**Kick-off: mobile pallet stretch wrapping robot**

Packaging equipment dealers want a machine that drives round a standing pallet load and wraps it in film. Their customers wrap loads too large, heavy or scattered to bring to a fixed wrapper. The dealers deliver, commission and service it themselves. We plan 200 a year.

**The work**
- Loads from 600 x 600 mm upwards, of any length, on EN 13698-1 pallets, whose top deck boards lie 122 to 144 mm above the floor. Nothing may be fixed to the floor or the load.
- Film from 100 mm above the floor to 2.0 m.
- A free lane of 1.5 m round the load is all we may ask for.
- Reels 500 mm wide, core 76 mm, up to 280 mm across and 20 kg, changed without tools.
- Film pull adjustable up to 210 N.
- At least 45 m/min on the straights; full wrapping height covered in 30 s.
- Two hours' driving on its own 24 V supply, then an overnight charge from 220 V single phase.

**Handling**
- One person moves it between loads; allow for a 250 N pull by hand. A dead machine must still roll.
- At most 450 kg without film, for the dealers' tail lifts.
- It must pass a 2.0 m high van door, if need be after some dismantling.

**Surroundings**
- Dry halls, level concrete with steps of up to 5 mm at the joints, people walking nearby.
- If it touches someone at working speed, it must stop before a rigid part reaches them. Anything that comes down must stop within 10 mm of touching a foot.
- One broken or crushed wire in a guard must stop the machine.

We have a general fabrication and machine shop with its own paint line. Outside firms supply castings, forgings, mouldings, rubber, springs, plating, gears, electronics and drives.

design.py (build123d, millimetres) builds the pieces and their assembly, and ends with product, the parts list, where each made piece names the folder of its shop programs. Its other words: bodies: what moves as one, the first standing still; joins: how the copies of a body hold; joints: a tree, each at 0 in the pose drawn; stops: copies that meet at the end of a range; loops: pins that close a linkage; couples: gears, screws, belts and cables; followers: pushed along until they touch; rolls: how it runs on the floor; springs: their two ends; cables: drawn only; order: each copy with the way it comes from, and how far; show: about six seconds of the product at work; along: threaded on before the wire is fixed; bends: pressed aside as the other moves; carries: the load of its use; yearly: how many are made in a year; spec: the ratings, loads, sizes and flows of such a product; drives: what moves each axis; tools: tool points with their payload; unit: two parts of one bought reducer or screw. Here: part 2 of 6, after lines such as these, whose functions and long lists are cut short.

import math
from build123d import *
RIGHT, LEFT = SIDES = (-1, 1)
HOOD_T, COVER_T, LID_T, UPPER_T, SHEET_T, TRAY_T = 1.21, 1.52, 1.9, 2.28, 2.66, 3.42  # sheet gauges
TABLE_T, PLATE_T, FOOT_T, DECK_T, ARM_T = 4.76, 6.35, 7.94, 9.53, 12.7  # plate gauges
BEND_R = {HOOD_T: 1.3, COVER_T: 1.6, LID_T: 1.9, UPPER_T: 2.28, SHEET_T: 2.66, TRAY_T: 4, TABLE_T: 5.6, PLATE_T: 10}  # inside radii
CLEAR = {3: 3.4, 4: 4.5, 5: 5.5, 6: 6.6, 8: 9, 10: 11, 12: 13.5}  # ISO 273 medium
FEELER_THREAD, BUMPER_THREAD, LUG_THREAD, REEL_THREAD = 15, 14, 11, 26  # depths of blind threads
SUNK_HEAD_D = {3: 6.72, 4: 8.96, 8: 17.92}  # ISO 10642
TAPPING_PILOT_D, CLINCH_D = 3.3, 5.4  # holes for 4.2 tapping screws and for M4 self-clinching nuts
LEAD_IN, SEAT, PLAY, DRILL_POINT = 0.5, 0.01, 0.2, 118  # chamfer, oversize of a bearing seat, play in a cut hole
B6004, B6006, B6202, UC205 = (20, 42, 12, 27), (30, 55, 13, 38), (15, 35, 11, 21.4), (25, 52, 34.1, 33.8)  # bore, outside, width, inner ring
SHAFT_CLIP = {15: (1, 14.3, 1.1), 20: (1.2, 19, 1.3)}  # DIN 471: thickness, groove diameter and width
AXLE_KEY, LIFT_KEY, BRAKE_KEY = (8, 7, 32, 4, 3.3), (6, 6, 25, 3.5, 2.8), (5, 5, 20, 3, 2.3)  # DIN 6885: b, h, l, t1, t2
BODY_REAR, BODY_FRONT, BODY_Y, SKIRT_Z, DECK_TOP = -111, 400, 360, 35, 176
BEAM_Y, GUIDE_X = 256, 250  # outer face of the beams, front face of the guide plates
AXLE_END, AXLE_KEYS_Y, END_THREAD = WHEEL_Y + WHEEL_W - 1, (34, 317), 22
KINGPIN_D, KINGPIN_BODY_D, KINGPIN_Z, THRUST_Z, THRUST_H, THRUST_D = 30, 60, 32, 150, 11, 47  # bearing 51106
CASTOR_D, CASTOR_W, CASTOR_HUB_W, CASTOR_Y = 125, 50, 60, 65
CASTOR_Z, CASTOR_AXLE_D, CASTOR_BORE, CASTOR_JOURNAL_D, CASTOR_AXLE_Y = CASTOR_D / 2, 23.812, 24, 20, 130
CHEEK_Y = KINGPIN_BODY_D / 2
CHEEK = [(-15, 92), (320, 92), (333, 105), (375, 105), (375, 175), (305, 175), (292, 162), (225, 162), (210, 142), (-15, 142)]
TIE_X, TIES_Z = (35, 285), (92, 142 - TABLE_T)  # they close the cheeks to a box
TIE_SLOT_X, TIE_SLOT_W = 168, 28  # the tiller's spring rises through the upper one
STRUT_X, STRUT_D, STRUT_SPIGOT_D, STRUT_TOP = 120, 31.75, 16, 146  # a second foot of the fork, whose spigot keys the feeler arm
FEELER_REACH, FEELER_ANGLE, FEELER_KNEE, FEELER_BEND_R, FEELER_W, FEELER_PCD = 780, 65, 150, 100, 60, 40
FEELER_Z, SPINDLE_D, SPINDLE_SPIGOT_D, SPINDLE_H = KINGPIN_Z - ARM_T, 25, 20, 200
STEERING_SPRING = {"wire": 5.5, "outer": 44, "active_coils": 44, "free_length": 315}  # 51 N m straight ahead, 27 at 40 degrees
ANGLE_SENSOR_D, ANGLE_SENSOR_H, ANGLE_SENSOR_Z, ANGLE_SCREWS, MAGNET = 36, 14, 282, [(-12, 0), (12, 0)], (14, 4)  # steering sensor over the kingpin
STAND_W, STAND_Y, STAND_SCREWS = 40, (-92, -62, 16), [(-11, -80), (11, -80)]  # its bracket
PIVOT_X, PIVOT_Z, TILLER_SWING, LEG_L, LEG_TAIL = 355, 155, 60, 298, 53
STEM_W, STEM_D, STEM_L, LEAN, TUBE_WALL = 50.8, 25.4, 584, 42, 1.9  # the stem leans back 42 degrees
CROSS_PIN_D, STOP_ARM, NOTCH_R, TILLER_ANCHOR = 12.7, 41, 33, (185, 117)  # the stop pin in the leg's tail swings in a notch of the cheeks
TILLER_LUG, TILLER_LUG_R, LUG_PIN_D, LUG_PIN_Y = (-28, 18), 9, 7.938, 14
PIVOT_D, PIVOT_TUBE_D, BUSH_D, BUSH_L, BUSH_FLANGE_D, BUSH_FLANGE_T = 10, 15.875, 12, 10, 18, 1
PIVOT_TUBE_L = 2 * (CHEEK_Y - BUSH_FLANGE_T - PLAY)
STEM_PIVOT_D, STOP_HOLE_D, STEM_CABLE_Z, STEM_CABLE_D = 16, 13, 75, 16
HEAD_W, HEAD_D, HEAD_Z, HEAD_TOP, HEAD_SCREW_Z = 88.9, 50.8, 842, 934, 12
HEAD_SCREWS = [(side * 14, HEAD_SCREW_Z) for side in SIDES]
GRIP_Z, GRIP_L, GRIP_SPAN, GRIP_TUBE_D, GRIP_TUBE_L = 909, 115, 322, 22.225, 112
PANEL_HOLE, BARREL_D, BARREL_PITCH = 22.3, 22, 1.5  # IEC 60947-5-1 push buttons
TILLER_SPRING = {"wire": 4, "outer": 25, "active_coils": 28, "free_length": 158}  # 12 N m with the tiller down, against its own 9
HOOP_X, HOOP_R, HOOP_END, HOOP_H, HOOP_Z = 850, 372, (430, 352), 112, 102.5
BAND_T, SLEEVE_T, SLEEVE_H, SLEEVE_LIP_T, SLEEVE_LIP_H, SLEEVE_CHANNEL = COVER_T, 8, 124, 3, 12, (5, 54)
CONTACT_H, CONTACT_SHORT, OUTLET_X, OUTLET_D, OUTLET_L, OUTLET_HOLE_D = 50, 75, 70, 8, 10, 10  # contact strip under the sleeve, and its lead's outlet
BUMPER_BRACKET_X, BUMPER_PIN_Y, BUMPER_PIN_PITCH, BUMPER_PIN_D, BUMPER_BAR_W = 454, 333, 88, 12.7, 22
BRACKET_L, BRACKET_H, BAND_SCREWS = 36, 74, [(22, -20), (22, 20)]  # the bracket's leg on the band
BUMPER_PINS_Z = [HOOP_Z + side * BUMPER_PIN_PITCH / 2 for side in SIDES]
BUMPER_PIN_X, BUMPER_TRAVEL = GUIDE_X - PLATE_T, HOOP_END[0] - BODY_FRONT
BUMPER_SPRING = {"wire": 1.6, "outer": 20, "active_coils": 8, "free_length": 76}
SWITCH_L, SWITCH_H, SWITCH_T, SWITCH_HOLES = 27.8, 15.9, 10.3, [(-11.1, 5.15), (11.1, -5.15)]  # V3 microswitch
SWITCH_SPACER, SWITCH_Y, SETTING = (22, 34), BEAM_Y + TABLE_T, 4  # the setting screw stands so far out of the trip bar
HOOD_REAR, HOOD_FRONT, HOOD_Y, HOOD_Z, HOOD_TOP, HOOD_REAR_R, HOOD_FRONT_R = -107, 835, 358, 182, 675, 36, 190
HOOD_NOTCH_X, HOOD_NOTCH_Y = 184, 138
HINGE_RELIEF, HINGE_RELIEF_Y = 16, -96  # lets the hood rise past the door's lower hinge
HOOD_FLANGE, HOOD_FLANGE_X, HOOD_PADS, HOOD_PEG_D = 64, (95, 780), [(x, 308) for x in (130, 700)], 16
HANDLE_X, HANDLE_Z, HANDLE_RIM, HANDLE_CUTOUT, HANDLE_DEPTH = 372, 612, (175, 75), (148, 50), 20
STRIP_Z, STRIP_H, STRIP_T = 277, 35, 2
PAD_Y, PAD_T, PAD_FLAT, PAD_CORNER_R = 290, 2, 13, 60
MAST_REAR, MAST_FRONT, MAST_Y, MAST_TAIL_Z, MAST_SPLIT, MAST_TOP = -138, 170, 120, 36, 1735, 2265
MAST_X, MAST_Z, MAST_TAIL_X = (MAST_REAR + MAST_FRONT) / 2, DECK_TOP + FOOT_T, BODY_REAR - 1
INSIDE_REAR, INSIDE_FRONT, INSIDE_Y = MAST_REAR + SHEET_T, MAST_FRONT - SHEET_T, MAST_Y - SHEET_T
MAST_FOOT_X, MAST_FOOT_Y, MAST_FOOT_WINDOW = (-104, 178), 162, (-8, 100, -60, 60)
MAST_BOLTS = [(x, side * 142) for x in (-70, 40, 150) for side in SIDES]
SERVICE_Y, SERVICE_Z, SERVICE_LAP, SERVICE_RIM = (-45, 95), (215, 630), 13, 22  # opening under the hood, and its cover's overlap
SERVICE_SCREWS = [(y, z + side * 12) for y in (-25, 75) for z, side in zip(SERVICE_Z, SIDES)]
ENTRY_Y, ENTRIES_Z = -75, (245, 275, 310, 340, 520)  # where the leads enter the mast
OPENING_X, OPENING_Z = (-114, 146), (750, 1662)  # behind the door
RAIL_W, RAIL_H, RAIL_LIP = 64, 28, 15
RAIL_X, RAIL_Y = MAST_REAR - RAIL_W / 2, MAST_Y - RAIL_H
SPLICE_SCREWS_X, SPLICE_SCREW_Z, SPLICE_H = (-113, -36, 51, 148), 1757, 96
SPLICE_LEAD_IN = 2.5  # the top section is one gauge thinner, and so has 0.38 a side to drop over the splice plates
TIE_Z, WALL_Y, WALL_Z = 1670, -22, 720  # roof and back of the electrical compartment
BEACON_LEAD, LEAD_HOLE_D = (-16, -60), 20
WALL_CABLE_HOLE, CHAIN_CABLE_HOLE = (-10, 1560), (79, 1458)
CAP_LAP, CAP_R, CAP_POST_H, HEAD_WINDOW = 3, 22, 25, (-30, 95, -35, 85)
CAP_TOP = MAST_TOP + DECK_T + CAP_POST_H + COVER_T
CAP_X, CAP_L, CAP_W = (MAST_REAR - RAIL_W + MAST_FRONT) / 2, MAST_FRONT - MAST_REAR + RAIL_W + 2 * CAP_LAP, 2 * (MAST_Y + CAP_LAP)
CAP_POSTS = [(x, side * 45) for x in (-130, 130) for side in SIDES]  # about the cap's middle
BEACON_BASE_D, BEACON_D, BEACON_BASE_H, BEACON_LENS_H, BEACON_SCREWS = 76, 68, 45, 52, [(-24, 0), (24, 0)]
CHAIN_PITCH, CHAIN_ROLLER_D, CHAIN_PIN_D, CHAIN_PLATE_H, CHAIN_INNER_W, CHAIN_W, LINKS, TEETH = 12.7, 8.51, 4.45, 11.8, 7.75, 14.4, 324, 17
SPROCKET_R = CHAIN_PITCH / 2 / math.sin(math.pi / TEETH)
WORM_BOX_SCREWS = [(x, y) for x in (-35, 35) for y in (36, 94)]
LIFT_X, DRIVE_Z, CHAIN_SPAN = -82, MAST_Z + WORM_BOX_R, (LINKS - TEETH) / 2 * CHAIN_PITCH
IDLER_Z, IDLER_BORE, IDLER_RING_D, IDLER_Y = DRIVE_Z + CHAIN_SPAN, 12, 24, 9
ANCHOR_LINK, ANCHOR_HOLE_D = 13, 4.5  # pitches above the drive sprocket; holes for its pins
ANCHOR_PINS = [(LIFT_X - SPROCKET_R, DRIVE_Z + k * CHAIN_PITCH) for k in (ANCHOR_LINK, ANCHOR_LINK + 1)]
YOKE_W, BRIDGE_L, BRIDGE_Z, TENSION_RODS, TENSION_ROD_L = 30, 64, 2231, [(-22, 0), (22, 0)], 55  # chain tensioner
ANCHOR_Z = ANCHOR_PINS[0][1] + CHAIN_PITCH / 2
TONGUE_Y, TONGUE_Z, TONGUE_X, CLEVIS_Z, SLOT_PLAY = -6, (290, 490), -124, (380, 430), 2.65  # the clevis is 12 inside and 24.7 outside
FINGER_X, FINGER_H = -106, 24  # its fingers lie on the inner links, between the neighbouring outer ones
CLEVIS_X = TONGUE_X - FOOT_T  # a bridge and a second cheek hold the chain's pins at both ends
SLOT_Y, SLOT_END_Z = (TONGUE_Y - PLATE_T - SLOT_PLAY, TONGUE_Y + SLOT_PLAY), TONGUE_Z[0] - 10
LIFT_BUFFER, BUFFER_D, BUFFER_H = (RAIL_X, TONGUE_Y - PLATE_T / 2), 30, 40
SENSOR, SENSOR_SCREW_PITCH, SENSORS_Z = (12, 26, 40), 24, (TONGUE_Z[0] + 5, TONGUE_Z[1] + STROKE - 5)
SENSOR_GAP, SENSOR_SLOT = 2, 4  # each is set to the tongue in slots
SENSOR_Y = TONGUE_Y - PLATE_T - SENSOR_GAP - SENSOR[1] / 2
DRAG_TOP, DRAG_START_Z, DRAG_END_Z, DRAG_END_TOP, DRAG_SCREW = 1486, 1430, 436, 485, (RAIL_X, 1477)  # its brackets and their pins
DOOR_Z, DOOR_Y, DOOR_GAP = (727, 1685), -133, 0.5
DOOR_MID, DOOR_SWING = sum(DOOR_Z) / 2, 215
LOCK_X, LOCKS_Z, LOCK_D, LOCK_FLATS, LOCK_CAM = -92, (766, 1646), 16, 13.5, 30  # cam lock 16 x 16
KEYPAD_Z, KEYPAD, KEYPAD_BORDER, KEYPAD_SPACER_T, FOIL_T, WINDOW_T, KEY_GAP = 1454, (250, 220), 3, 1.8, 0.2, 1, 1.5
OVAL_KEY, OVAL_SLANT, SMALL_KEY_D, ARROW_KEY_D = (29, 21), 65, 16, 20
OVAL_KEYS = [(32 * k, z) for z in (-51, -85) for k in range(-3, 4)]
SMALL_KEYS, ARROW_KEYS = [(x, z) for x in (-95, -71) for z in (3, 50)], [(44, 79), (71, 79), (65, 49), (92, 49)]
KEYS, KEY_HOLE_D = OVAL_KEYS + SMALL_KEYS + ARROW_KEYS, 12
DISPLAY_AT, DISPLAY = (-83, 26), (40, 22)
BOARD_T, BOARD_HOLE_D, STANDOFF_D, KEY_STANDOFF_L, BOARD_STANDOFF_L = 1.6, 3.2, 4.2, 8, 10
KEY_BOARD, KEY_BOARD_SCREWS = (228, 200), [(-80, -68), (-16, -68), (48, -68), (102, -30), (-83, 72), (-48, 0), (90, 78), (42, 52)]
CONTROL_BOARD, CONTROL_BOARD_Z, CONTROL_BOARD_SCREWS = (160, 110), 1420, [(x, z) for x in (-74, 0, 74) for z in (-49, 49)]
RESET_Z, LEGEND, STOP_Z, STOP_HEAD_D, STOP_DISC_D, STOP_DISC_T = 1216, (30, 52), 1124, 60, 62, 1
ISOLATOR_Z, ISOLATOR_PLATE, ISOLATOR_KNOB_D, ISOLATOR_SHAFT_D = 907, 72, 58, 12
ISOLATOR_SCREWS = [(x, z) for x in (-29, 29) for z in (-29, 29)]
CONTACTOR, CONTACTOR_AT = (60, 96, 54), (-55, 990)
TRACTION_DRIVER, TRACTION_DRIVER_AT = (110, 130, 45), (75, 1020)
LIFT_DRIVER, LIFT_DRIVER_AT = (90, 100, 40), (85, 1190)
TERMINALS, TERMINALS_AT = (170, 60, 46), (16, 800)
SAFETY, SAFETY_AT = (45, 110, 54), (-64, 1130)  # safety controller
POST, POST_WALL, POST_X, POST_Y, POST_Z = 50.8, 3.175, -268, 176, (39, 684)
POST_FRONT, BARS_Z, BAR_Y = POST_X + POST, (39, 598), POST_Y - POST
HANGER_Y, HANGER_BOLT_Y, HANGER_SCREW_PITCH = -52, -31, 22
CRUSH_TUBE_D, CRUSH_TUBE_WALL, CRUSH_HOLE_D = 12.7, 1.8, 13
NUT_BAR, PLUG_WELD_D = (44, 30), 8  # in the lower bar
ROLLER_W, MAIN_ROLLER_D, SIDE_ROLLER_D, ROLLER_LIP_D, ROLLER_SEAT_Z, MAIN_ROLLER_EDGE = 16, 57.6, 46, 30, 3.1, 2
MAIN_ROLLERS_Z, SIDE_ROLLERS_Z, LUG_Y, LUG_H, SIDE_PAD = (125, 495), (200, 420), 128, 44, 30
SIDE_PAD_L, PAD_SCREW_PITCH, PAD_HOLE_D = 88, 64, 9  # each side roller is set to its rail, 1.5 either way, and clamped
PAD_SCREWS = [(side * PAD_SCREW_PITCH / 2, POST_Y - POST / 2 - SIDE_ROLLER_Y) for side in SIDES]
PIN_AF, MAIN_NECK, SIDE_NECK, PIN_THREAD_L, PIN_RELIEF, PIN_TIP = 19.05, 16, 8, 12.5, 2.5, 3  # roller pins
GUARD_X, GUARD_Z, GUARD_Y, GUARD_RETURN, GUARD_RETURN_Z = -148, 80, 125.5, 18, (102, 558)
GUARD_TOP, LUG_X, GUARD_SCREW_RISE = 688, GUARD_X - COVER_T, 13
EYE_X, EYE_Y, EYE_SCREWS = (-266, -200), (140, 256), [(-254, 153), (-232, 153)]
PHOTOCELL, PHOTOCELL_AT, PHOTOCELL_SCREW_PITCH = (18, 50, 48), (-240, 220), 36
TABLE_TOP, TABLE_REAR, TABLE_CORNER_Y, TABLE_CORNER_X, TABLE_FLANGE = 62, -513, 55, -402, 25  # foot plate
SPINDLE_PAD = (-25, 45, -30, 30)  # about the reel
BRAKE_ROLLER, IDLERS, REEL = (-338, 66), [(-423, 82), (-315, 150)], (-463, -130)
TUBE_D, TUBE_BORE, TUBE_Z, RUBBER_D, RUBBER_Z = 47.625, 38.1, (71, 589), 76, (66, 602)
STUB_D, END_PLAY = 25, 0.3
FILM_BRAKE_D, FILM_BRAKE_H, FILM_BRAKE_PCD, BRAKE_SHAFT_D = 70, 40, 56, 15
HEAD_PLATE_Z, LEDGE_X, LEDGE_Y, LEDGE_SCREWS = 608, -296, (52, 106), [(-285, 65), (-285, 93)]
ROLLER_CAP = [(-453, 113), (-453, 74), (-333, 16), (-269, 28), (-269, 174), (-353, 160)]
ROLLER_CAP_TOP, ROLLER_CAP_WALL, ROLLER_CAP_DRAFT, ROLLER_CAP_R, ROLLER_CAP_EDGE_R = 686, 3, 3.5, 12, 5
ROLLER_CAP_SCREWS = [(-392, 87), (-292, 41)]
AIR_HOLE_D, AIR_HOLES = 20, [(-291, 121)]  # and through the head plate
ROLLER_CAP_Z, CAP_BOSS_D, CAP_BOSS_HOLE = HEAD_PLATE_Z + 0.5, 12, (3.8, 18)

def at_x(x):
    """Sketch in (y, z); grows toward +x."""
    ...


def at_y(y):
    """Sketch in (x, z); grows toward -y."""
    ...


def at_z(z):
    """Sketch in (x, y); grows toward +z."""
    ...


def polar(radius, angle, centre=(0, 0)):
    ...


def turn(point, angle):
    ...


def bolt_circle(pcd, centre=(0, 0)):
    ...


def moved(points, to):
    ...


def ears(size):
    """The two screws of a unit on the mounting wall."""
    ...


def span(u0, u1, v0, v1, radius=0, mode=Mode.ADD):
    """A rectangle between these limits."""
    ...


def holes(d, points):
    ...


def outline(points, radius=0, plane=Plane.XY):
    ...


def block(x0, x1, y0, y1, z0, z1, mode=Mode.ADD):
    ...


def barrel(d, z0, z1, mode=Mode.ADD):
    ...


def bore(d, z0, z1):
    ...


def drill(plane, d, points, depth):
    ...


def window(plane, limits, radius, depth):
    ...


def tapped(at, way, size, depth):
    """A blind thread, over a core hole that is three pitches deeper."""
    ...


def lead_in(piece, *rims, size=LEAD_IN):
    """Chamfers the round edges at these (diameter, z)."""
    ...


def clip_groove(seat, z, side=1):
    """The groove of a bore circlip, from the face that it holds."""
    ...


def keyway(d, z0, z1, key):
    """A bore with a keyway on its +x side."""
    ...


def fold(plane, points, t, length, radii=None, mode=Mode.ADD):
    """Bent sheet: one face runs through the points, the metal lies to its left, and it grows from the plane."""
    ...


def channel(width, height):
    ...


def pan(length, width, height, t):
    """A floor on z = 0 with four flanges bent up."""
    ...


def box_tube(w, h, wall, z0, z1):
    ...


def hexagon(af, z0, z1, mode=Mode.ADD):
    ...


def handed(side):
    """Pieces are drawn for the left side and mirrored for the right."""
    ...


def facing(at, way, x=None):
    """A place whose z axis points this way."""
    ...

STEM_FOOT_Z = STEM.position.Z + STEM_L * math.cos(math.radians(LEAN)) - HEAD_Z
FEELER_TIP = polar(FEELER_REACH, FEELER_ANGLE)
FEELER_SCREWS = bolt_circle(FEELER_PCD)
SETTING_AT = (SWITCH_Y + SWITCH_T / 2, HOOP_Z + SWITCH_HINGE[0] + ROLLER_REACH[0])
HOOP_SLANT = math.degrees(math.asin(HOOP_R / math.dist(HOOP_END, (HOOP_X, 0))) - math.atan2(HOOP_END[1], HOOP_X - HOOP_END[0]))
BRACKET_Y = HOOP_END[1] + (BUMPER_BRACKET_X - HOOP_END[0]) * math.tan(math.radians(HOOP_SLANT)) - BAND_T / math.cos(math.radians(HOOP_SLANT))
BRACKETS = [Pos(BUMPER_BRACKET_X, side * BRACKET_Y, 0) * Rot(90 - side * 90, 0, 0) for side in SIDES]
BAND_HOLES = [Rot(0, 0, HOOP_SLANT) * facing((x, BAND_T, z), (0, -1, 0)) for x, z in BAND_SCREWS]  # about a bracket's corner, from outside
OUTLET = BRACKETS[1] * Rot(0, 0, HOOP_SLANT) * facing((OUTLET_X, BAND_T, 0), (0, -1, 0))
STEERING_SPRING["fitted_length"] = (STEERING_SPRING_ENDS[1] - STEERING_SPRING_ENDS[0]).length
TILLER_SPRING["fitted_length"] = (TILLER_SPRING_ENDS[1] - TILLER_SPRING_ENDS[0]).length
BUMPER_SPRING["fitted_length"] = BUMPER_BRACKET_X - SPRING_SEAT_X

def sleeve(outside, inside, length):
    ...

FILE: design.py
def make_sensor_stand():
    """Its origin is the kingpin's axis on the deck."""
    (toe, back, tip), height = STAND_Y, ANGLE_SENSOR_Z + ANGLE_SENSOR_H - DECK_TOP
    with BuildPart() as stand:
        fold(at_x(-STAND_W / 2), [(toe, 0), (back + SHEET_T, 0), (back + SHEET_T, height), (tip, height)], SHEET_T, STAND_W)
        drill(at_z(0), CLEAR[5], STAND_SCREWS, SHEET_T)
        drill(at_z(height), CLEAR[4], ANGLE_SCREWS, SHEET_T)
    return stand.part


def make_front_axle():
    journal, (_, groove, groove_w) = CASTOR_JOURNAL_D - 0.04, SHAFT_CLIP[CASTOR_JOURNAL_D]
    clip = CASTOR_Y + CASTOR_HUB_W + END_PLAY
    with BuildPart() as axle:
        barrel(CASTOR_AXLE_D, -CASTOR_Y, CASTOR_Y)
        barrel(groove, -CASTOR_AXLE_Y, CASTOR_AXLE_Y)
        for side in SIDES:
            barrel(journal, 0, side * clip)
            barrel(journal, side * (clip + groove_w), side * CASTOR_AXLE_Y)
        lead_in(axle, *[rim for side in SIDES for rim in ((journal, side * CASTOR_AXLE_Y), (CASTOR_AXLE_D, side * CASTOR_Y))])
    return axle.part


def make_fork_cheek():
    """The two walls of its notch are the tiller's stops."""
    pin, out = CROSS_PIN_D / 2, STOP_ARM + CROSS_PIN_D
    swung = [turn((-pin, -reach), -TILLER_SWING) for reach in (NOTCH_R, out)]
    notch = [(pin, -2 * STOP_ARM), (pin, -NOTCH_R), turn((0, -NOTCH_R), -TILLER_SWING / 2), *swung, (swung[1][0], -2 * STOP_ARM)]
    with BuildPart() as cheek:
        with BuildSketch():
            add(outline(CHEEK, 10))
            add(outline(moved(notch, (PIVOT_X, PIVOT_Z)), 3), mode=Mode.SUBTRACT)
            holes(PIVOT_D + PLAY, [(PIVOT_X, PIVOT_Z)])
            holes(CROSS_PIN_D + PLAY, [TILLER_ANCHOR])
        extrude(amount=PLATE_T)
    return cheek.part


def tie(slotted):
    with BuildPart() as plate:
        with BuildSketch():
            span(*TIE_X, -CHEEK_Y, CHEEK_Y)
            holes(STRUT_D + 2 * PLAY, [(STRUT_X, 0)])
            if slotted:
                span(TIE_SLOT_X, PIVOT_X, -TIE_SLOT_W / 2, TIE_SLOT_W / 2, 8, Mode.SUBTRACT)
        extrude(amount=TABLE_T)
    return plate.part


def make_fork_tie():
    return tie(slotted=False)


def make_slotted_tie():
    return tie(slotted=True)


def make_feeler_strut():
    """Its shoulder lies in the plane of the kingpin's foot."""
    spigot, tip = STRUT_SPIGOT_D - 0.03, FEELER_Z + 1
    with BuildPart() as strut:
        barrel(STRUT_D, KINGPIN_Z, STRUT_TOP)
        barrel(spigot, tip, KINGPIN_Z)
        lead_in(strut, (spigot, tip), (STRUT_D, KINGPIN_Z), (STRUT_D, STRUT_TOP), size=1)
        tapped((0, 0, tip), (0, 0, 1), 8, END_THREAD)
    return strut.part


def make_cross_pin():
    with BuildPart() as pin:
        barrel(CROSS_PIN_D, -CHEEK_Y - PLATE_T, CHEEK_Y + PLATE_T)
    return pin.part


def make_feeler_arm():
    with BuildPart() as arm:
        with BuildSketch():
            with BuildLine():
                FilletPolyline((-FEELER_PCD / 4, 0), (FEELER_KNEE, 0), FEELER_TIP, radius=FEELER_BEND_R)
                offset(amount=FEELER_W / 2)
            make_face()
            holes(CLEAR[8], FEELER_SCREWS)
            holes(STRUT_SPIGOT_D, [(STRUT_X, 0)])
            holes(SPINDLE_SPIGOT_D + PLAY, [FEELER_TIP])
        extrude(amount=ARM_T)
    return arm.part


def make_feeler_spindle():
    with BuildPart() as spindle:
        barrel(SPINDLE_SPIGOT_D, 2 - ARM_T, 0)
        barrel(SPINDLE_D - 0.05, 0, SPINDLE_H)
        lead_in(spindle, (SPINDLE_SPIGOT_D, 2 - ARM_T), (SPINDLE_D - 0.05, SPINDLE_H), size=1)
    return spindle.part


def coil(spring, hooks=False):
    """The coils are drawn as a tube, and hooks as rings in the plane of x and z."""
    wire, length = spring["wire"], spring["fitted_length"]
    mean = spring["outer"] - wire
    start = 0.78 * mean * hooks
    with BuildPart() as tube:
        barrel(mean + wire, start, length - start)
        bore(mean - wire, start, length - start)
        if hooks:
            with Locations((0, 0, mean / 2), (0, 0, length - mean / 2)):
                Torus(mean / 2, wire / 2, rotation=(90, 0, 90))
            barrel(2 * mean, 0, length, mode=Mode.INTERSECT)  # the length is taken to the middle of the hooks' wire
    return tube.part


def make_steering_spring():
    return coil(STEERING_SPRING, hooks=True)


# ---- Tiller
def mitre(z, angle, keep):
    """Saws a tube off at z, where the cut rises by this angle toward +x."""
    split(bisect_by=Plane((0, 0, z), z_dir=(-math.sin(math.radians(angle)), 0, math.cos(math.radians(angle)))), keep=keep)


def make_tiller_leg():
    """Its origin is the pivot."""
    with BuildPart() as leg:
        box_tube(STEM_D, STEM_W, TUBE_WALL, -LEG_TAIL, LEG_L + STEM_D)
        mitre(LEG_L, LEAN / 2, Keep.BOTTOM)
        drill(at_y(STEM_W / 2), STEM_PIVOT_D, [(0, 0)], STEM_W)
        drill(at_y(STEM_W / 2), STOP_HOLE_D, [(0, -STOP_ARM)], STEM_W)
        drill(at_x(0), STEM_CABLE_D, [(0, STEM_CABLE_Z)], -STEM_D)
    return leg.part


def make_tiller_stem():
    with BuildPart() as stem:
        box_tube(STEM_D, STEM_W, TUBE_WALL, -STEM_D, STEM_L + STEM_D)
        mitre(0, -LEAN / 2, Keep.TOP)
        mitre(STEM_L, 90 - LEAN, Keep.BOTTOM)
    return stem.part


def make_pivot_tube():
    return sleeve(PIVOT_TUBE_D - 0.2, BUSH_D, PIVOT_TUBE_L)


def make_pivot_pin():
    grip, shank = 2 * (CHEEK_Y + PLATE_T) + END_PLAY, PIVOT_D - 0.05
    with BuildPart() as pin:
        barrel(15, 0, 4)
        barrel(shank, -grip, 0)
        barrel(8, -grip - 1.1, -grip)  # groove for a DIN 6799 clip
        barrel(shank, -grip - 4, -grip - 1.1)
        lead_in(pin, (15, 4), (shank, -grip - 4))
    return pin.part


def make_tiller_lug():
    with BuildPart() as lug:
        with BuildSketch():
            span(TILLER_LUG[0], -STEM_D / 2, TILLER_LUG[1] - TILLER_LUG_R, TILLER_LUG[1] + TILLER_LUG_R)
            with Locations(TILLER_LUG):
                Circle(TILLER_LUG_R)
            holes(LUG_PIN_D + PLAY, [TILLER_LUG])
        extrude(amount=PLATE_T)
    return lug.part


def make_lug_pin():
    with BuildPart() as pin:
        barrel(LUG_PIN_D, -LUG_PIN_Y, LUG_PIN_Y)
    return pin.part


def make_tiller_head():
    with BuildPart() as head:
        box_tube(HEAD_D, HEAD_W, TUBE_WALL, LID_T + BEND_R[LID_T], HEAD_TOP - HEAD_Z - LID_T)
        drill(at_x(0), STEM_CABLE_D, [(0, STEM_FOOT_Z)], HEAD_D)
        drill(at_y(HEAD_W / 2), TAPPING_PILOT_D, HEAD_SCREWS, HEAD_W)
    return head.part


def make_head_lid():
    with BuildPart() as lid:
        with BuildSketch():
            RectangleRounded(HEAD_D, HEAD_W, 2 * TUBE_WALL)
            holes(PANEL_HOLE, [(0, 0)])
        extrude(amount=LID_T)
    return lid.part


def make_head_floor():
    """Its flanges lie outside the head, as a lip."""
    width = HEAD_W + 2 * LID_T
    with BuildPart() as floor:
        fold(at_x(-HEAD_D / 2), channel(width, HEAD_SCREW_Z + 7), LID_T, HEAD_D)
        drill(at_y(width / 2), CLEAR[4], HEAD_SCREWS, width)
    return floor.part


def make_grip_tube():
    with BuildPart() as tube:
        barrel(GRIP_TUBE_D, 0, GRIP_TUBE_L)
        bore(GRIP_TUBE_D - 2 * TUBE_WALL, 0, GRIP_TUBE_L)
    return tube.part


def make_tiller_spring():
    return coil(TILLER_SPRING, hooks=True)


# ---- Bumper: z = 0 is the middle of the band
def hoop_path(out, short=0):
    """The plan of the hoop's outer face, or of a face that lies further out and stops short of the ends."""
    ends = [polar(out, side * (90 + HOOP_SLANT), polar(short, side * HOOP_SLANT, (HOOP_END[0], side * HOOP_END[1]))) for side in SIDES]
    bow = [polar(HOOP_R + out, k * (90 + HOOP_SLANT), (HOOP_X, 0)) for k in (-1, 0, 1)]
    with BuildLine() as path:
        Line(ends[0], bow[0])
        ThreePointArc(*bow)
        Line(bow[2], ends[1])
    return path.wire()


def hoop_section():
    """The plane across the hoop's right end: u points outward from its outer face, v up."""
    return Plane((HOOP_END[0], -HOOP_END[1], 0), (*polar(1, -90 - HOOP_SLANT), 0), (*polar(-1, -HOOP_SLANT), 0))


def hoop_band(inside, outside, height, short=0):
    with BuildSketch(at_z(-height / 2)) as plan:
        with BuildLine():
            outer, inner = hoop_path(outside, short), hoop_path(inside, short)
            add([outer, inner])
            Line(outer @ 0, inner @ 0)
            Line(outer @ 1, inner @ 1)
        make_face()
    extrude(plan.sketch, height, dir=(0, 0, 1))


def make_bumper_hoop():
    with BuildPart() as hoop:
        hoop_band(-BAND_T, 0, HOOP_H)
        drill(Plane(OUTLET), OUTLET_HOLE_D, [(0, 0)], BAND_T)
        for place in BRACKETS:
            for hole in BAND_HOLES:
                drill(Plane(place * hole), CLEAR[5], [(0, 0)], BAND_T)
    return hoop.part


def make_bumper_bracket():
    """Its origin is its outer corner, on the inside of the band."""
    pins = BUMPER_PIN_Y - BRACKET_Y
    with BuildPart() as bracket:
        fold(at_z(-BRACKET_H / 2), [polar(BRACKET_L, HOOP_SLANT), (0, 0), (0, pins)], TRAY_T, BRACKET_H)
        with BuildSketch(at_x(0)):
            span(pins - BUMPER_BAR_W / 2, pins + BUMPER_BAR_W / 2, -HOOP_H / 2, HOOP_H / 2, 6)
            holes(CLEAR[6], [(pins, z - HOOP_Z) for z in BUMPER_PINS_Z])
        extrude(amount=TRAY_T)
        for hole in BAND_HOLES:
            drill(Plane(hole), CLEAR[5], [(0, 0)], BAND_T + TRAY_T)
    return bracket.part


def make_bumper_pin():
    length = BUMPER_BRACKET_X - BUMPER_PIN_X
    with BuildPart() as pin:
        barrel(BUMPER_PIN_D, 0, length)
        lead_in(pin, (BUMPER_PIN_D, 0), (BUMPER_PIN_D, length))
        tapped((0, 0, 0), (0, 0, 1), 6, BUMPER_THREAD)
        tapped((0, 0, length), (0, 0, -1), 6, BUMPER_THREAD)
    return pin.part


def make_trip_bar():
    with BuildPart() as bar:
        with BuildSketch():
            span(BUMPER_PIN_Y - BUMPER_BAR_W / 2, BUMPER_PIN_Y + BUMPER_BAR_W / 2, HOOP_Z - HOOP_H / 2, HOOP_Z + HOOP_H / 2, 6)
            span(BEAM_Y + 2, BUMPER_PIN_Y, SETTING_AT[1] - BUMPER_BAR_W / 2, SETTING_AT[1] + BUMPER_BAR_W / 2, 3)
            holes(6, [SETTING_AT])  # for the screw that holds the switch shut
            holes(CLEAR[6], [(BUMPER_PIN_Y, z) for z in BUMPER_PINS_Z])
        extrude(amount=PLATE_T)
    return bar.part


def make_switch_spacer():
    with BuildPart() as spacer:
        with BuildSketch():
            RectangleRounded(*SWITCH_SPACER[::-1], 2)
            holes(CLEAR[3], SWITCH_HOLES)
        extrude(amount=TABLE_T)
    return spacer.part


def make_bumper_spring():
    return coil(BUMPER_SPRING)


# ---- Hood
HOOD_PROFILE = [(HOOD_FRONT, HOOD_Z), (HOOD_FRONT, HOOD_TOP), (HOOD_REAR, HOOD_TOP), (HOOD_REAR, HOOD_Z)]


def make_hood_top():
    with BuildPart() as top:
        fold(at_y(HOOD_Y - HOOD_T), HOOD_PROFILE, HOOD_T, 2 * (HOOD_Y - HOOD_T), [HOOD_FRONT_R - HOOD_T, HOOD_REAR_R - HOOD_T])
        window(at_z(HOOD_Z), (HOOD_REAR - 20, HOOD_NOTCH_X, -HOOD_NOTCH_Y, HOOD_NOTCH_Y), 8, HOOD_TOP)
        window(at_z(HOOD_Z), (MAST_X, HOOD_NOTCH_X + HINGE_RELIEF, -HOOD_NOTCH_Y, HINGE_RELIEF_Y), 8, HOOD_TOP)
    return top.part


def hood_side(side):
    (start, end), relief, (w, h) = HOOD_FLANGE_X, 2, HANDLE_CUTOUT
    with BuildPart() as panel:
        extrude(outline(HOOD_PROFILE, [0, HOOD_FRONT_R, HOOD_REAR_R, 0], at_y(HOOD_Y)), HOOD_T, dir=(0, -1, 0))
        window(at_y(HOOD_Y), (start - relief, end + relief, HOOD_Z - 2, HOOD_Z + 4), 0.8, HOOD_T)
        fold(at_x(start), [(HOOD_Y - HOOD_FLANGE, HOOD_Z), (HOOD_Y, HOOD_Z), (HOOD_Y, STRIP_Z)], HOOD_T, end - start)
        window(at_y(HOOD_Y), (HANDLE_X - w / 2, HANDLE_X + w / 2, HANDLE_Z - h / 2, HANDLE_Z + h / 2), 5, HOOD_T)
        drill(at_z(HOOD_Z), HOOD_PEG_D + 1, HOOD_PADS, HOOD_T)
        handed(side)
    return panel.part


def make_right_hood_side():
    return hood_side(RIGHT)


def make_left_hood_side():
    return hood_side(LEFT)


def make_tiller_pad():
    """Its origin is the axis of the hood's front radius."""
    reach = HOOD_FRONT_R + PAD_T
    with BuildPart() as pad:
        fold(at_y(PAD_Y), [(reach, -PAD_FLAT), (reach, reach), (-PAD_FLAT, reach)], PAD_T, 2 * PAD_Y, [HOOD_FRONT_R])
        with BuildSketch(at_z(-PAD_FLAT)):
            span(-PAD_FLAT, 2 * reach, -PAD_Y, PAD_Y, PAD_CORNER_R)
        extrude(amount=2 * reach, mode=Mode.INTERSECT)
        with BuildSketch(at_x(-PAD_FLAT)):
            span(-PAD_Y, PAD_Y, -PAD_FLAT, 2 * reach, PAD_CORNER_R)
        extrude(amount=2 * reach, mode=Mode.INTERSECT)
    return pad.part


# ---- Mast
def make_mast_foot():
    screws = moved(WORM_BOX_SCREWS, (LIFT_X, 0))
    with BuildPart() as foot:
        with BuildSketch():
            span(*MAST_FOOT_X, -MAST_FOOT_Y, MAST_FOOT_Y, 10)
            span(INSIDE_REAR, MAST_X, -INSIDE_Y, INSIDE_Y, 5)
            span(*MAST_FOOT_WINDOW, 10, Mode.SUBTRACT)
            holes(CLEAR[12], MAST_BOLTS)
        extrude(amount=FOOT_T)
        with Locations(*[facing((x, y, 0), (0, 0, -1)) for x, y in screws]):
            CounterSinkHole(CLEAR[8] / 2, SUNK_HEAD_D[8] / 2, FOOT_T, 90)
    return foot.part


def mast_half(side, t, z0, z1, sensor_z):
    """Half of the mast's box. The halves are welded at the front and leave a slot for the tongue at the back."""
    corners = [(MAST_REAR, SLOT_Y[side == LEFT]), (MAST_REAR, side * MAST_Y), (MAST_FRONT, side * MAST_Y), (MAST_FRONT, 0)]
    fold(at_z(z0), corners[::-side], t, z1 - z0)
    if side == RIGHT:
        with BuildSketch(at_x(MAST_REAR)) as slots:
            with Locations(*[(SENSOR_Y, sensor_z + k * SENSOR_SCREW_PITCH / 2) for k in SIDES]):
                SlotCenterToCenter(SENSOR_SLOT, CLEAR[3])
        extrude(slots.sketch, t, mode=Mode.SUBTRACT)


def lower_mast(side):
    with BuildPart() as half:
        mast_half(side, SHEET_T, MAST_TAIL_Z, MAST_SPLIT, SENSORS_Z[0])
        block(MAST_TAIL_X, MAST_FRONT, -MAST_Y, MAST_Y, MAST_TAIL_Z, MAST_Z, Mode.SUBTRACT)
        window(at_x(INSIDE_FRONT), (*SERVICE_Y, *SERVICE_Z), 20, SHEET_T)
        drill(at_x(INSIDE_FRONT), CLINCH_D, SERVICE_SCREWS, SHEET_T)
        if side == RIGHT:
            drill(at_x(INSIDE_FRONT), LEAD_HOLE_D, [(ENTRY_Y, z) for z in ENTRIES_Z], SHEET_T)
            window(at_y(-INSIDE_Y), (*OPENING_X, *OPENING_Z), 5, SHEET_T)
        else:
            drill(at_x(MAST_REAR), LEAD_HOLE_D, [CHAIN_CABLE_HOLE], SHEET_T)
            block(MAST_REAR, INSIDE_REAR, *SLOT_Y, MAST_TAIL_Z, SLOT_END_Z)  # shuts the slot over the drive sprocket
    return half.part


def make_right_lower_mast():
    return lower_mast(RIGHT)


def make_left_lower_mast():
    return lower_mast(LEFT)


def make_service_cover():
    (y0, y1), (z0, z1) = SERVICE_Y, SERVICE_Z
    with BuildPart() as cover:
        with BuildSketch():
            span(y0 - SERVICE_LAP, y1 + SERVICE_LAP, z0 - SERVICE_RIM, z1 + SERVICE_RIM, 8)
            holes(CLEAR[4], SERVICE_SCREWS)
        extrude(amount=COVER_T)
    return cover.part


def upper_mast(side):
    with BuildPart() as half:
        mast_half(side, UPPER_T, MAST_SPLIT, MAST_TOP, SENSORS_Z[1])
        drill(at_y(MAST_Y), CLEAR[8], [(x, SPLICE_SCREW_Z) for x in SPLICE_SCREWS_X], 2 * MAST_Y)
    return half.part


def make_right_upper_mast():
    return upper_mast(RIGHT)


def make_left_upper_mast():
    return upper_mast(LEFT)

def rail(length, screws=()):
    """A lipped channel that is open toward +y."""
    with BuildPart() as lipped:
        fold(at_z(0), [(RAIL_LIP - RAIL_W / 2, RAIL_H), *channel(RAIL_W, RAIL_H), (RAIL_W / 2 - RAIL_LIP, RAIL_H)], SHEET_T, length)
        for x, z in screws:
            with Locations(facing((x, SHEET_T, z), (0, 1, 0))):
                CounterSinkHole(CLEAR[4] / 2, SUNK_HEAD_D[4] / 2, SHEET_T, 90)
    return lipped.part


def make_right_lower_rail():
    return rail(MAST_SPLIT - MAST_TAIL_Z)


def make_left_lower_rail():
    return rail(MAST_SPLIT - MAST_TAIL_Z, moved([DRAG_SCREW], (-RAIL_X, -MAST_TAIL_Z)))


def make_upper_rail():
    return rail(MAST_TOP - MAST_SPLIT)


def make_splice_plate(bevelled=True):
    top = SPLICE_H / 2
    with BuildPart() as plate:
        with BuildSketch():
            span(INSIDE_REAR + 6, INSIDE_FRONT - 6, -top, top, 6)
            holes(8, [(x, SPLICE_SCREW_Z - MAST_SPLIT) for x in SPLICE_SCREWS_X])
        extrude(amount=DECK_T)
        if bevelled:
            for face, inward in ((0, SPLICE_LEAD_IN), (DECK_T, -SPLICE_LEAD_IN)):
                bevel = outline([(top - SPLICE_LEAD_IN, face), (top, face), (top, face + inward)], plane=at_x(MAST_REAR))
                extrude(bevel, MAST_FRONT - MAST_REAR, dir=(1, 0, 0), mode=Mode.SUBTRACT)
    return plate.part


def make_tie_plate():
    with BuildPart() as plate:
        with BuildSketch():
            span(INSIDE_REAR, INSIDE_FRONT, -INSIDE_Y, INSIDE_Y, 5)
            span(MAST_REAR - 10, LIFT_X + SPROCKET_R + CHAIN_PLATE_H, WALL_Y, -WALL_Y, 5, Mode.SUBTRACT)
            holes(LEAD_HOLE_D, [BEACON_LEAD])
        extrude(amount=SHEET_T)
    return plate.part


WALL_UNITS = [(CONTACTOR, CONTACTOR_AT), (TRACTION_DRIVER, TRACTION_DRIVER_AT), (LIFT_DRIVER, LIFT_DRIVER_AT), (TERMINALS, TERMINALS_AT), (SAFETY, SAFETY_AT)]
WALL_SCREWS = [screw for size, at in WALL_UNITS for screw in moved(ears(size), at)]


def make_mounting_wall():
    with BuildPart() as wall:
        with BuildSketch():
            span(INSIDE_REAR, INSIDE_FRONT, WALL_Z, TIE_Z)
            holes(LEAD_HOLE_D, [WALL_CABLE_HOLE])
            holes(4, WALL_SCREWS)
            holes(3, moved(CONTROL_BOARD_SCREWS, (MAST_X, CONTROL_BOARD_Z)))
        extrude(amount=TABLE_T)
    return wall.part


def make_buffer_plate():
    with BuildPart() as plate:
        with BuildSketch():
            span(MAST_REAR - RAIL_W + 6, MAST_REAR, -RAIL_Y, RAIL_Y)
            holes(8, [LIFT_BUFFER])
        extrude(amount=DECK_T)
    return plate.part


def make_mast_head():
    with BuildPart() as plate:
        with BuildSketch():
            span(MAST_REAR - RAIL_W, MAST_FRONT, -MAST_Y, MAST_Y, 5)
            holes(LEAD_HOLE_D, [BEACON_LEAD])
            span(*HEAD_WINDOW, 15, Mode.SUBTRACT)  # for the tensioner and a hand
            holes(CLEAR[8], moved(TENSION_RODS, (LIFT_X, 0)))
            holes(8, [LIFT_BUFFER])
            holes(6, moved(CAP_POSTS, (CAP_X, 0)))
        extrude(amount=DECK_T)
    return plate.part


def make_yoke_cheek():
    """Its origin is the idler's axis."""
    with BuildPart() as cheek:
        with BuildSketch():
            Circle(YOKE_W / 2)
            span(-YOKE_W / 2, YOKE_W / 2, 0, BRIDGE_Z + ARM_T - IDLER_Z)
            holes(IDLER_BORE + 2 * PLAY, [(0, 0)])
        extrude(amount=PLATE_T)
    return cheek.part


def make_yoke_bridge():
    with BuildPart() as bridge:
        with BuildSketch():
            RectangleRounded(BRIDGE_L, 2 * IDLER_Y, 3)
            holes(8, TENSION_RODS)
        extrude(amount=ARM_T)
    return bridge.part


def make_mast_cap():
    """Drawn upside down."""
    height, corner = CAP_TOP - MAST_TOP, BEND_R[COVER_T] + COVER_T
    with BuildPart() as cap:
        fold(at_y(CAP_W / 2 - corner), channel(CAP_L, height), COVER_T, CAP_W - 2 * corner, [CAP_R - COVER_T] * 2)
        fold(at_x(CAP_R - CAP_L / 2), channel(CAP_W, height), COVER_T, CAP_L - 2 * CAP_R)
        with BuildSketch(at_y(CAP_W / 2), at_y(COVER_T - CAP_W / 2)):
            add(outline(channel(CAP_L, height), [0, CAP_R, CAP_R, 0]))
            span(-CAP_L, CAP_L, 0, corner, mode=Mode.SUBTRACT)
        extrude(amount=COVER_T)
        drill(at_z(0), CLEAR[6], CAP_POSTS, COVER_T)
        drill(at_z(0), CLEAR[4], BEACON_SCREWS, COVER_T)
        drill(at_z(0), LEAD_HOLE_D, [(0, 0)], COVER_T)
    return cap.part


def make_door():
    """Drawn from inside, so x runs to the rear."""
    def seen(points, z):
        return [(-u, v + z - DOOR_MID) for u, v in points]

    with BuildPart() as door:
        pan(MAST_FRONT - MAST_REAR, DOOR_Z[1] - DOOR_Z[0], -DOOR_Y - MAST_Y - DOOR_GAP, COVER_T)
        with BuildSketch():
            with Locations(*[(MAST_X - LOCK_X, z - DOOR_MID) for z in LOCKS_Z]):
                Circle((LOCK_D + PLAY) / 2)
            with Locations(*[(MAST_X - LOCK_X, z - DOOR_MID) for z in LOCKS_Z]):
                Rectangle(2 * LOCK_D, LOCK_FLATS + PLAY, mode=Mode.INTERSECT)
            with Locations(*seen([DISPLAY_AT], KEYPAD_Z)):
                RectangleRounded(*DISPLAY, 1)
        extrude(amount=COVER_T, mode=Mode.SUBTRACT)
        drill(at_z(0), KEY_HOLE_D, seen(KEYS, KEYPAD_Z), COVER_T)
        drill(at_z(0), STANDOFF_D, seen(KEY_BOARD_SCREWS, KEYPAD_Z), COVER_T)
        drill(at_z(0), PANEL_HOLE, seen([(0, RESET_Z), (0, STOP_Z)], 0), COVER_T)
        drill(at_z(0), ISOLATOR_SHAFT_D, seen([(0, 0)], ISOLATOR_Z), COVER_T)
        drill(at_z(0), CLEAR[4], seen(ISOLATOR_SCREWS, ISOLATOR_Z), COVER_T)
    return door.part


def make_keypad_spacer():
    with BuildPart() as spacer:
        with BuildSketch():
            RectangleRounded(KEYPAD[0] + 2 * KEYPAD_BORDER, KEYPAD[1] + 2 * KEYPAD_BORDER, 3)
            holes(SMALL_KEY_D + 2 * KEY_GAP, SMALL_KEYS)  # the foil flexes in the gap round each key
            holes(ARROW_KEY_D + 2 * KEY_GAP, ARROW_KEYS)
            with Locations(*OVAL_KEYS):
                SlotOverall(*[size + 2 * KEY_GAP for size in OVAL_KEY], rotation=OVAL_SLANT, mode=Mode.SUBTRACT)
            with Locations(DISPLAY_AT):
                RectangleRounded(DISPLAY[0] - 6, DISPLAY[1] - 2, 1, mode=Mode.SUBTRACT)
        extrude(amount=KEYPAD_SPACER_T)
    return spacer.part


def make_keypad_foil():
    with BuildPart() as foil:
        with BuildSketch():
            RectangleRounded(*KEYPAD, 2)
            with Locations(DISPLAY_AT):
                RectangleRounded(DISPLAY[0] + 2 * PLAY, DISPLAY[1] + 2 * PLAY, 1, mode=Mode.SUBTRACT)
        extrude(amount=FOIL_T)
    return foil.part


def make_display_window():
    with BuildPart() as pane:
        with BuildSketch():
            RectangleRounded(*DISPLAY, 1)
        extrude(amount=WINDOW_T)
    return pane.part


def make_oval_key():
    with BuildPart() as key:
        with BuildSketch():
            SlotOverall(*OVAL_KEY)
        extrude(amount=FOIL_T)
    return key.part


def make_small_key():
    with BuildPart() as key:
        barrel(SMALL_KEY_D, 0, FOIL_T)
    return key.part


def make_arrow_key():
    with BuildPart() as key:
        barrel(ARROW_KEY_D, 0, FOIL_T)
    return key.part


def board(size, screws):
    with BuildPart() as laminate:
        with BuildSketch():
            Rectangle(*size)
            holes(BOARD_HOLE_D, screws)
        extrude(amount=BOARD_T)
    return laminate.part


def make_keypad_board():
    return board(KEY_BOARD, KEY_BOARD_SCREWS)


def make_control_board():
    return board(CONTROL_BOARD, CONTROL_BOARD_SCREWS)


# ---- Carriage
POST_THREADS = [(0, z + rise - POST_Z[0]) for z in SIDE_ROLLERS_Z for rise, _ in PAD_SCREWS]


def make_carriage_post():
    with BuildPart() as post:
        box_tube(POST, POST, POST_WALL, 0, POST_Z[1] - POST_Z[0])
        drill(at_x(0), 6, POST_THREADS, POST)
    return post.part


def make_upper_bar():
    with BuildPart() as bar:
        box_tube(POST, POST, POST_WALL, -BAR_Y, BAR_Y)
        drill(at_x(0), CLEAR[8], [(0, HANGER_BOLT_Y)], -POST)
        drill(at_x(0), CRUSH_HOLE_D, [(0, HANGER_BOLT_Y)], POST)
    return bar.part


def make_crush_tube():
    """Keeps the hanger bolt from squeezing the bar."""
    with BuildPart() as tube:
        barrel(CRUSH_TUBE_D, 0, POST - POST_WALL)
        bore(CRUSH_TUBE_D - 2 * CRUSH_TUBE_WALL, 0, POST - POST_WALL)
    return tube.part


NUT_BAR_Y = (HANGER_Y + TONGUE_Y) / 2
HANGER_SCREWS_Y = [NUT_BAR_Y + side * HANGER_SCREW_PITCH / 2 for side in SIDES]


def make_lower_bar():
    with BuildPart() as bar:
        box_tube(POST, POST, POST_WALL, -BAR_Y, BAR_Y)
        drill(at_x(0), CLEAR[6], [(0, y) for y in HANGER_SCREWS_Y], POST)
        drill(at_x(0), PLUG_WELD_D, [(0, NUT_BAR_Y)], POST)
    return bar.part


def make_nut_bar():
    """Plug welded into the lower bar."""
    with BuildPart() as bar:
        with BuildSketch():
            RectangleRounded(*NUT_BAR, 3)
            holes(6, [(side * HANGER_SCREW_PITCH / 2, 0) for side in SIDES])
        extrude(amount=DECK_T)
    return bar.part


def make_hanger():
    with BuildPart() as hanger:
        with BuildSketch():
            span(HANGER_Y, TONGUE_Y, BARS_Z[0], BARS_Z[1] + POST, 4)
            holes(CLEAR[6], [(y, BARS_Z[0] + POST / 2) for y in HANGER_SCREWS_Y])
            holes(8, [(HANGER_BOLT_Y, BARS_Z[1] + POST / 2)])
        extrude(amount=DECK_T)
    return hanger.part


DRAG_END_SCREW = (RAIL_X, DRAG_END_TOP - 15)


def finger():
    span(CLEVIS_X, FINGER_X, ANCHOR_Z - FINGER_H / 2, ANCHOR_Z + FINGER_H / 2, 3)
    holes(ANCHOR_HOLE_D, ANCHOR_PINS)


def make_tongue():
    with BuildPart() as tongue:
        with BuildSketch():
            span(POST_FRONT + DECK_T, TONGUE_X, *TONGUE_Z)
            finger()
            holes(5, [DRAG_END_SCREW])
        extrude(amount=PLATE_T)
    return tongue.part


def make_anchor_bridge():
    with BuildPart() as bridge:
        with BuildSketch():
            span(TONGUE_Y, -TONGUE_Y, *CLEVIS_Z)
        extrude(amount=FOOT_T)
    return bridge.part


def make_anchor_cheek():
    with BuildPart() as cheek:
        with BuildSketch():
            span(CLEVIS_X, TONGUE_X, *CLEVIS_Z)
            finger()
        extrude(amount=PLATE_T)
    return cheek.part


def make_roller_lug():
    """Its origin is the roller's axis."""
    with BuildPart() as lug:
        with BuildSketch():
            span(POST_FRONT - RAIL_X, LUG_X - RAIL_X, -LUG_H / 2, LUG_H / 2)
            holes(10, [(0, 0)])
        extrude(amount=ARM_T)
        tapped((LUG_X - RAIL_X, GUARD_SCREW_RISE, ARM_T / 2), (-1, 0, 0), 5, LUG_THREAD)
    return lug.part


def make_roller_pad():
    """Its origin is the roller's axis."""
    with BuildPart() as pad:
        with BuildSketch():
            span(-SIDE_PAD_L / 2, SIDE_PAD_L / 2, -SIDE_PAD / 2, PAD_SCREWS[0][1] + SIDE_PAD / 2, 3)
            holes(PAD_HOLE_D, PAD_SCREWS)
            holes(10, [(0, 0)])
        extrude(amount=ARM_T)
    return pad.part


def roller_pin(neck):
    journal, _, width, _ = B6202
    _, groove, groove_w = SHAFT_CLIP[journal]
    clip = neck + width
    with BuildPart() as pin:
        barrel(10, -PIN_THREAD_L, -PIN_RELIEF)
        barrel(7.7, -PIN_RELIEF, 0)  # thread relief
        hexagon(PIN_AF, 0, neck - 2)
        barrel(18.5, neck - 2, neck)
        barrel(journal, neck, clip)
        barrel(groove, clip, clip + groove_w)
        barrel(journal, clip + groove_w, clip + PIN_TIP)
        lead_in(pin, (10, -PIN_THREAD_L), size=1)
        lead_in(pin, (journal, clip + PIN_TIP))
    return pin.part


def make_main_pin():
    return roller_pin(MAIN_NECK)


def make_side_pin():
    return roller_pin(SIDE_NECK)


def guide_roller(d, edge=LEAD_IN):
    """The bearing is pressed in against a lip and held by a circlip."""
    _, outside, width, _ = B6202
    seat = outside - 0.08
    with BuildPart() as roller:
        barrel(d, 0, ROLLER_W)
        bore(seat, 0, ROLLER_SEAT_Z + width)
        bore(ROLLER_LIP_D, 0, ROLLER_W)
        clip_groove(outside, ROLLER_SEAT_Z, -1)
        lead_in(roller, (d, 0), (d, ROLLER_W), size=edge)
        lead_in(roller, (seat, 0))
    return roller.part


def make_main_roller():
    """Its bevels clear the rail's bends and ride over the joint in the mast."""
    return guide_roller(MAIN_ROLLER_D, MAIN_ROLLER_EDGE)


def make_side_roller():
    return guide_roller(SIDE_ROLLER_D)


def guard_screws(side):
    return [(side * (LUG_Y + ARM_T / 2), z + GUARD_SCREW_RISE) for z in MAIN_ROLLERS_Z]


def guard(side):
    outer, rear, corner = POST_Y + COVER_T, POST_X - COVER_T, BEND_R[COVER_T] + COVER_T
    with BuildPart() as cover:
        fold(at_z(GUARD_Z), [(GUARD_X, GUARD_Y), (GUARD_X, outer), (rear + corner, outer)], COVER_T, GUARD_TOP - corner - GUARD_Z)
        fold(at_z(GUARD_RETURN_Z[0]), [(RAIL_X, outer), (rear, outer), (rear, outer - GUARD_RETURN)], COVER_T, GUARD_RETURN_Z[1] - GUARD_RETURN_Z[0])
        fold(at_x(rear + corner), [(outer, GUARD_Z), (outer, GUARD_TOP), (GUARD_Y, GUARD_TOP)], COVER_T, GUARD_X - rear - 2 * corner)
        drill(at_x(LUG_X), CLEAR[5], guard_screws(LEFT), COVER_T)
        if side == LEFT:
            drill(at_z(GUARD_TOP), CLEAR[5], EYE_SCREWS, -COVER_T)
        handed(side)
    return cover.part


def make_right_guard():
    return guard(RIGHT)


def make_left_guard():
    return guard(LEFT)


PHOTOCELL_SCREWS = [(0, side * PHOTOCELL_SCREW_PITCH / 2) for side in SIDES]


def make_photocell_bracket():
    with BuildPart() as bracket:
        with BuildSketch():
            span(*EYE_X, *EYE_Y, 4)
            holes(CLEAR[5], EYE_SCREWS)
            holes(CLEAR[4], moved(PHOTOCELL_SCREWS, PHOTOCELL_AT))
        extrude(amount=SHEET_T)
    return bracket.part


def make_foot_plate():
    flat, under = POST_Y - BEND_R[TABLE_T] - TABLE_T, at_z(-TABLE_T)
    with BuildPart() as plate:
        fold(at_x(TABLE_REAR), [(-y, -z) for y, z in channel(2 * POST_Y, TABLE_FLANGE)], TABLE_T, POST_X - TABLE_REAR)
        corner = [(TABLE_REAR, TABLE_CORNER_Y), (TABLE_CORNER_X, flat), (TABLE_CORNER_X, POST_Y), (TABLE_REAR, POST_Y)]
        extrude(outline(corner), TABLE_FLANGE, dir=(0, 0, -1), mode=Mode.SUBTRACT)
        drill(under, CLEAR[8], [BRAKE_ROLLER, *IDLERS], TABLE_T)
        drill(under, CLEAR[12], [REEL], TABLE_T)
    return plate.part


def make_spindle_pad():
    """Keeps the reel's spindle from tilting the foot plate."""
    with BuildPart() as pad:
        with BuildSketch():
            span(*SPINDLE_PAD, 5)
            holes(CLEAR[12], [(0, 0)])
        extrude(amount=ARM_T)
    return pad.part


def make_ledge():
    with BuildPart() as ledge:
        with BuildSketch():
            span(LEDGE_X, POST_X, *LEDGE_Y)
            holes(8, LEDGE_SCREWS)
        extrude(amount=DECK_T)
    return ledge.part


def make_head_plate():
    with BuildPart() as plate:
        with BuildSketch():
            add(outline(ROLLER_CAP, ROLLER_CAP_R))
            offset(amount=-ROLLER_CAP_WALL - 1)
            holes(BRAKE_SHAFT_D + 7, [BRAKE_ROLLER])
            holes(AIR_HOLE_D, AIR_HOLES)
            holes(CLEAR[8], IDLERS + LEDGE_SCREWS)
            holes(CLEAR[5], bolt_circle(FILM_BRAKE_PCD, BRAKE_ROLLER) + ROLLER_CAP_SCREWS)
        extrude(amount=PLATE_T)
    return plate.part


def make_roller_tube():
    _, outside, width, _ = B6004
    length = TUBE_Z[1] - TUBE_Z[0]
    with BuildPart() as tube:
        barrel(TUBE_D, 0, length)
        bore(TUBE_BORE, 0, length)
        bore(outside - SEAT, 0, width)
        bore(outside - SEAT, length - width, length)
        lead_in(tube, *[(d, z) for d in (TUBE_D, outside - SEAT) for z in (0, length)])
    return tube.part


def make_drive_plug():
    """Pressed into the brake roller, whose top is its origin."""
    _, outside, width, _ = B6004
    top = RUBBER_Z[1] - TUBE_Z[1]
    with BuildPart() as plug:
        barrel(outside + 0.08, 0.5 - width, 0)
        barrel(TUBE_D - 0.6, 0, top)
        bore(BRAKE_SHAFT_D, -width, top)
        lead_in(plug, (outside + 0.08, 0.5 - width), (TUBE_D - 0.6, top), (BRAKE_SHAFT_D, top))
        keyway(BRAKE_SHAFT_D, -width, top, BRAKE_KEY)
    return plug.part


def stub(collar):
    journal, _, width, _ = B6004
    with BuildPart() as axle:
        barrel(STUB_D, 0, collar)
        barrel(journal + SEAT, collar, collar + width)
        bore(8, 0, collar + width)
        lead_in(axle, (STUB_D, 0), (journal + SEAT, collar + width))
    return axle.part


def make_lower_stub():
    return stub(TUBE_Z[0] - TABLE_TOP)


def make_upper_stub():
    return stub(HEAD_PLATE_Z - TUBE_Z[1] - END_PLAY)


def roller_cap_shape(inset):
    """The cap's outside, or its inside."""
    with BuildPart(mode=Mode.PRIVATE) as shape:
        with BuildSketch():
            add(outline(ROLLER_CAP, ROLLER_CAP_R))
            if inset:
                offset(amount=-inset)
        extrude(amount=ROLLER_CAP_TOP - ROLLER_CAP_Z - inset, taper=ROLLER_CAP_DRAFT)
        fillet(shape.edges().group_by(Axis.Z)[-1], ROLLER_CAP_EDGE_R - inset)
    return shape.part
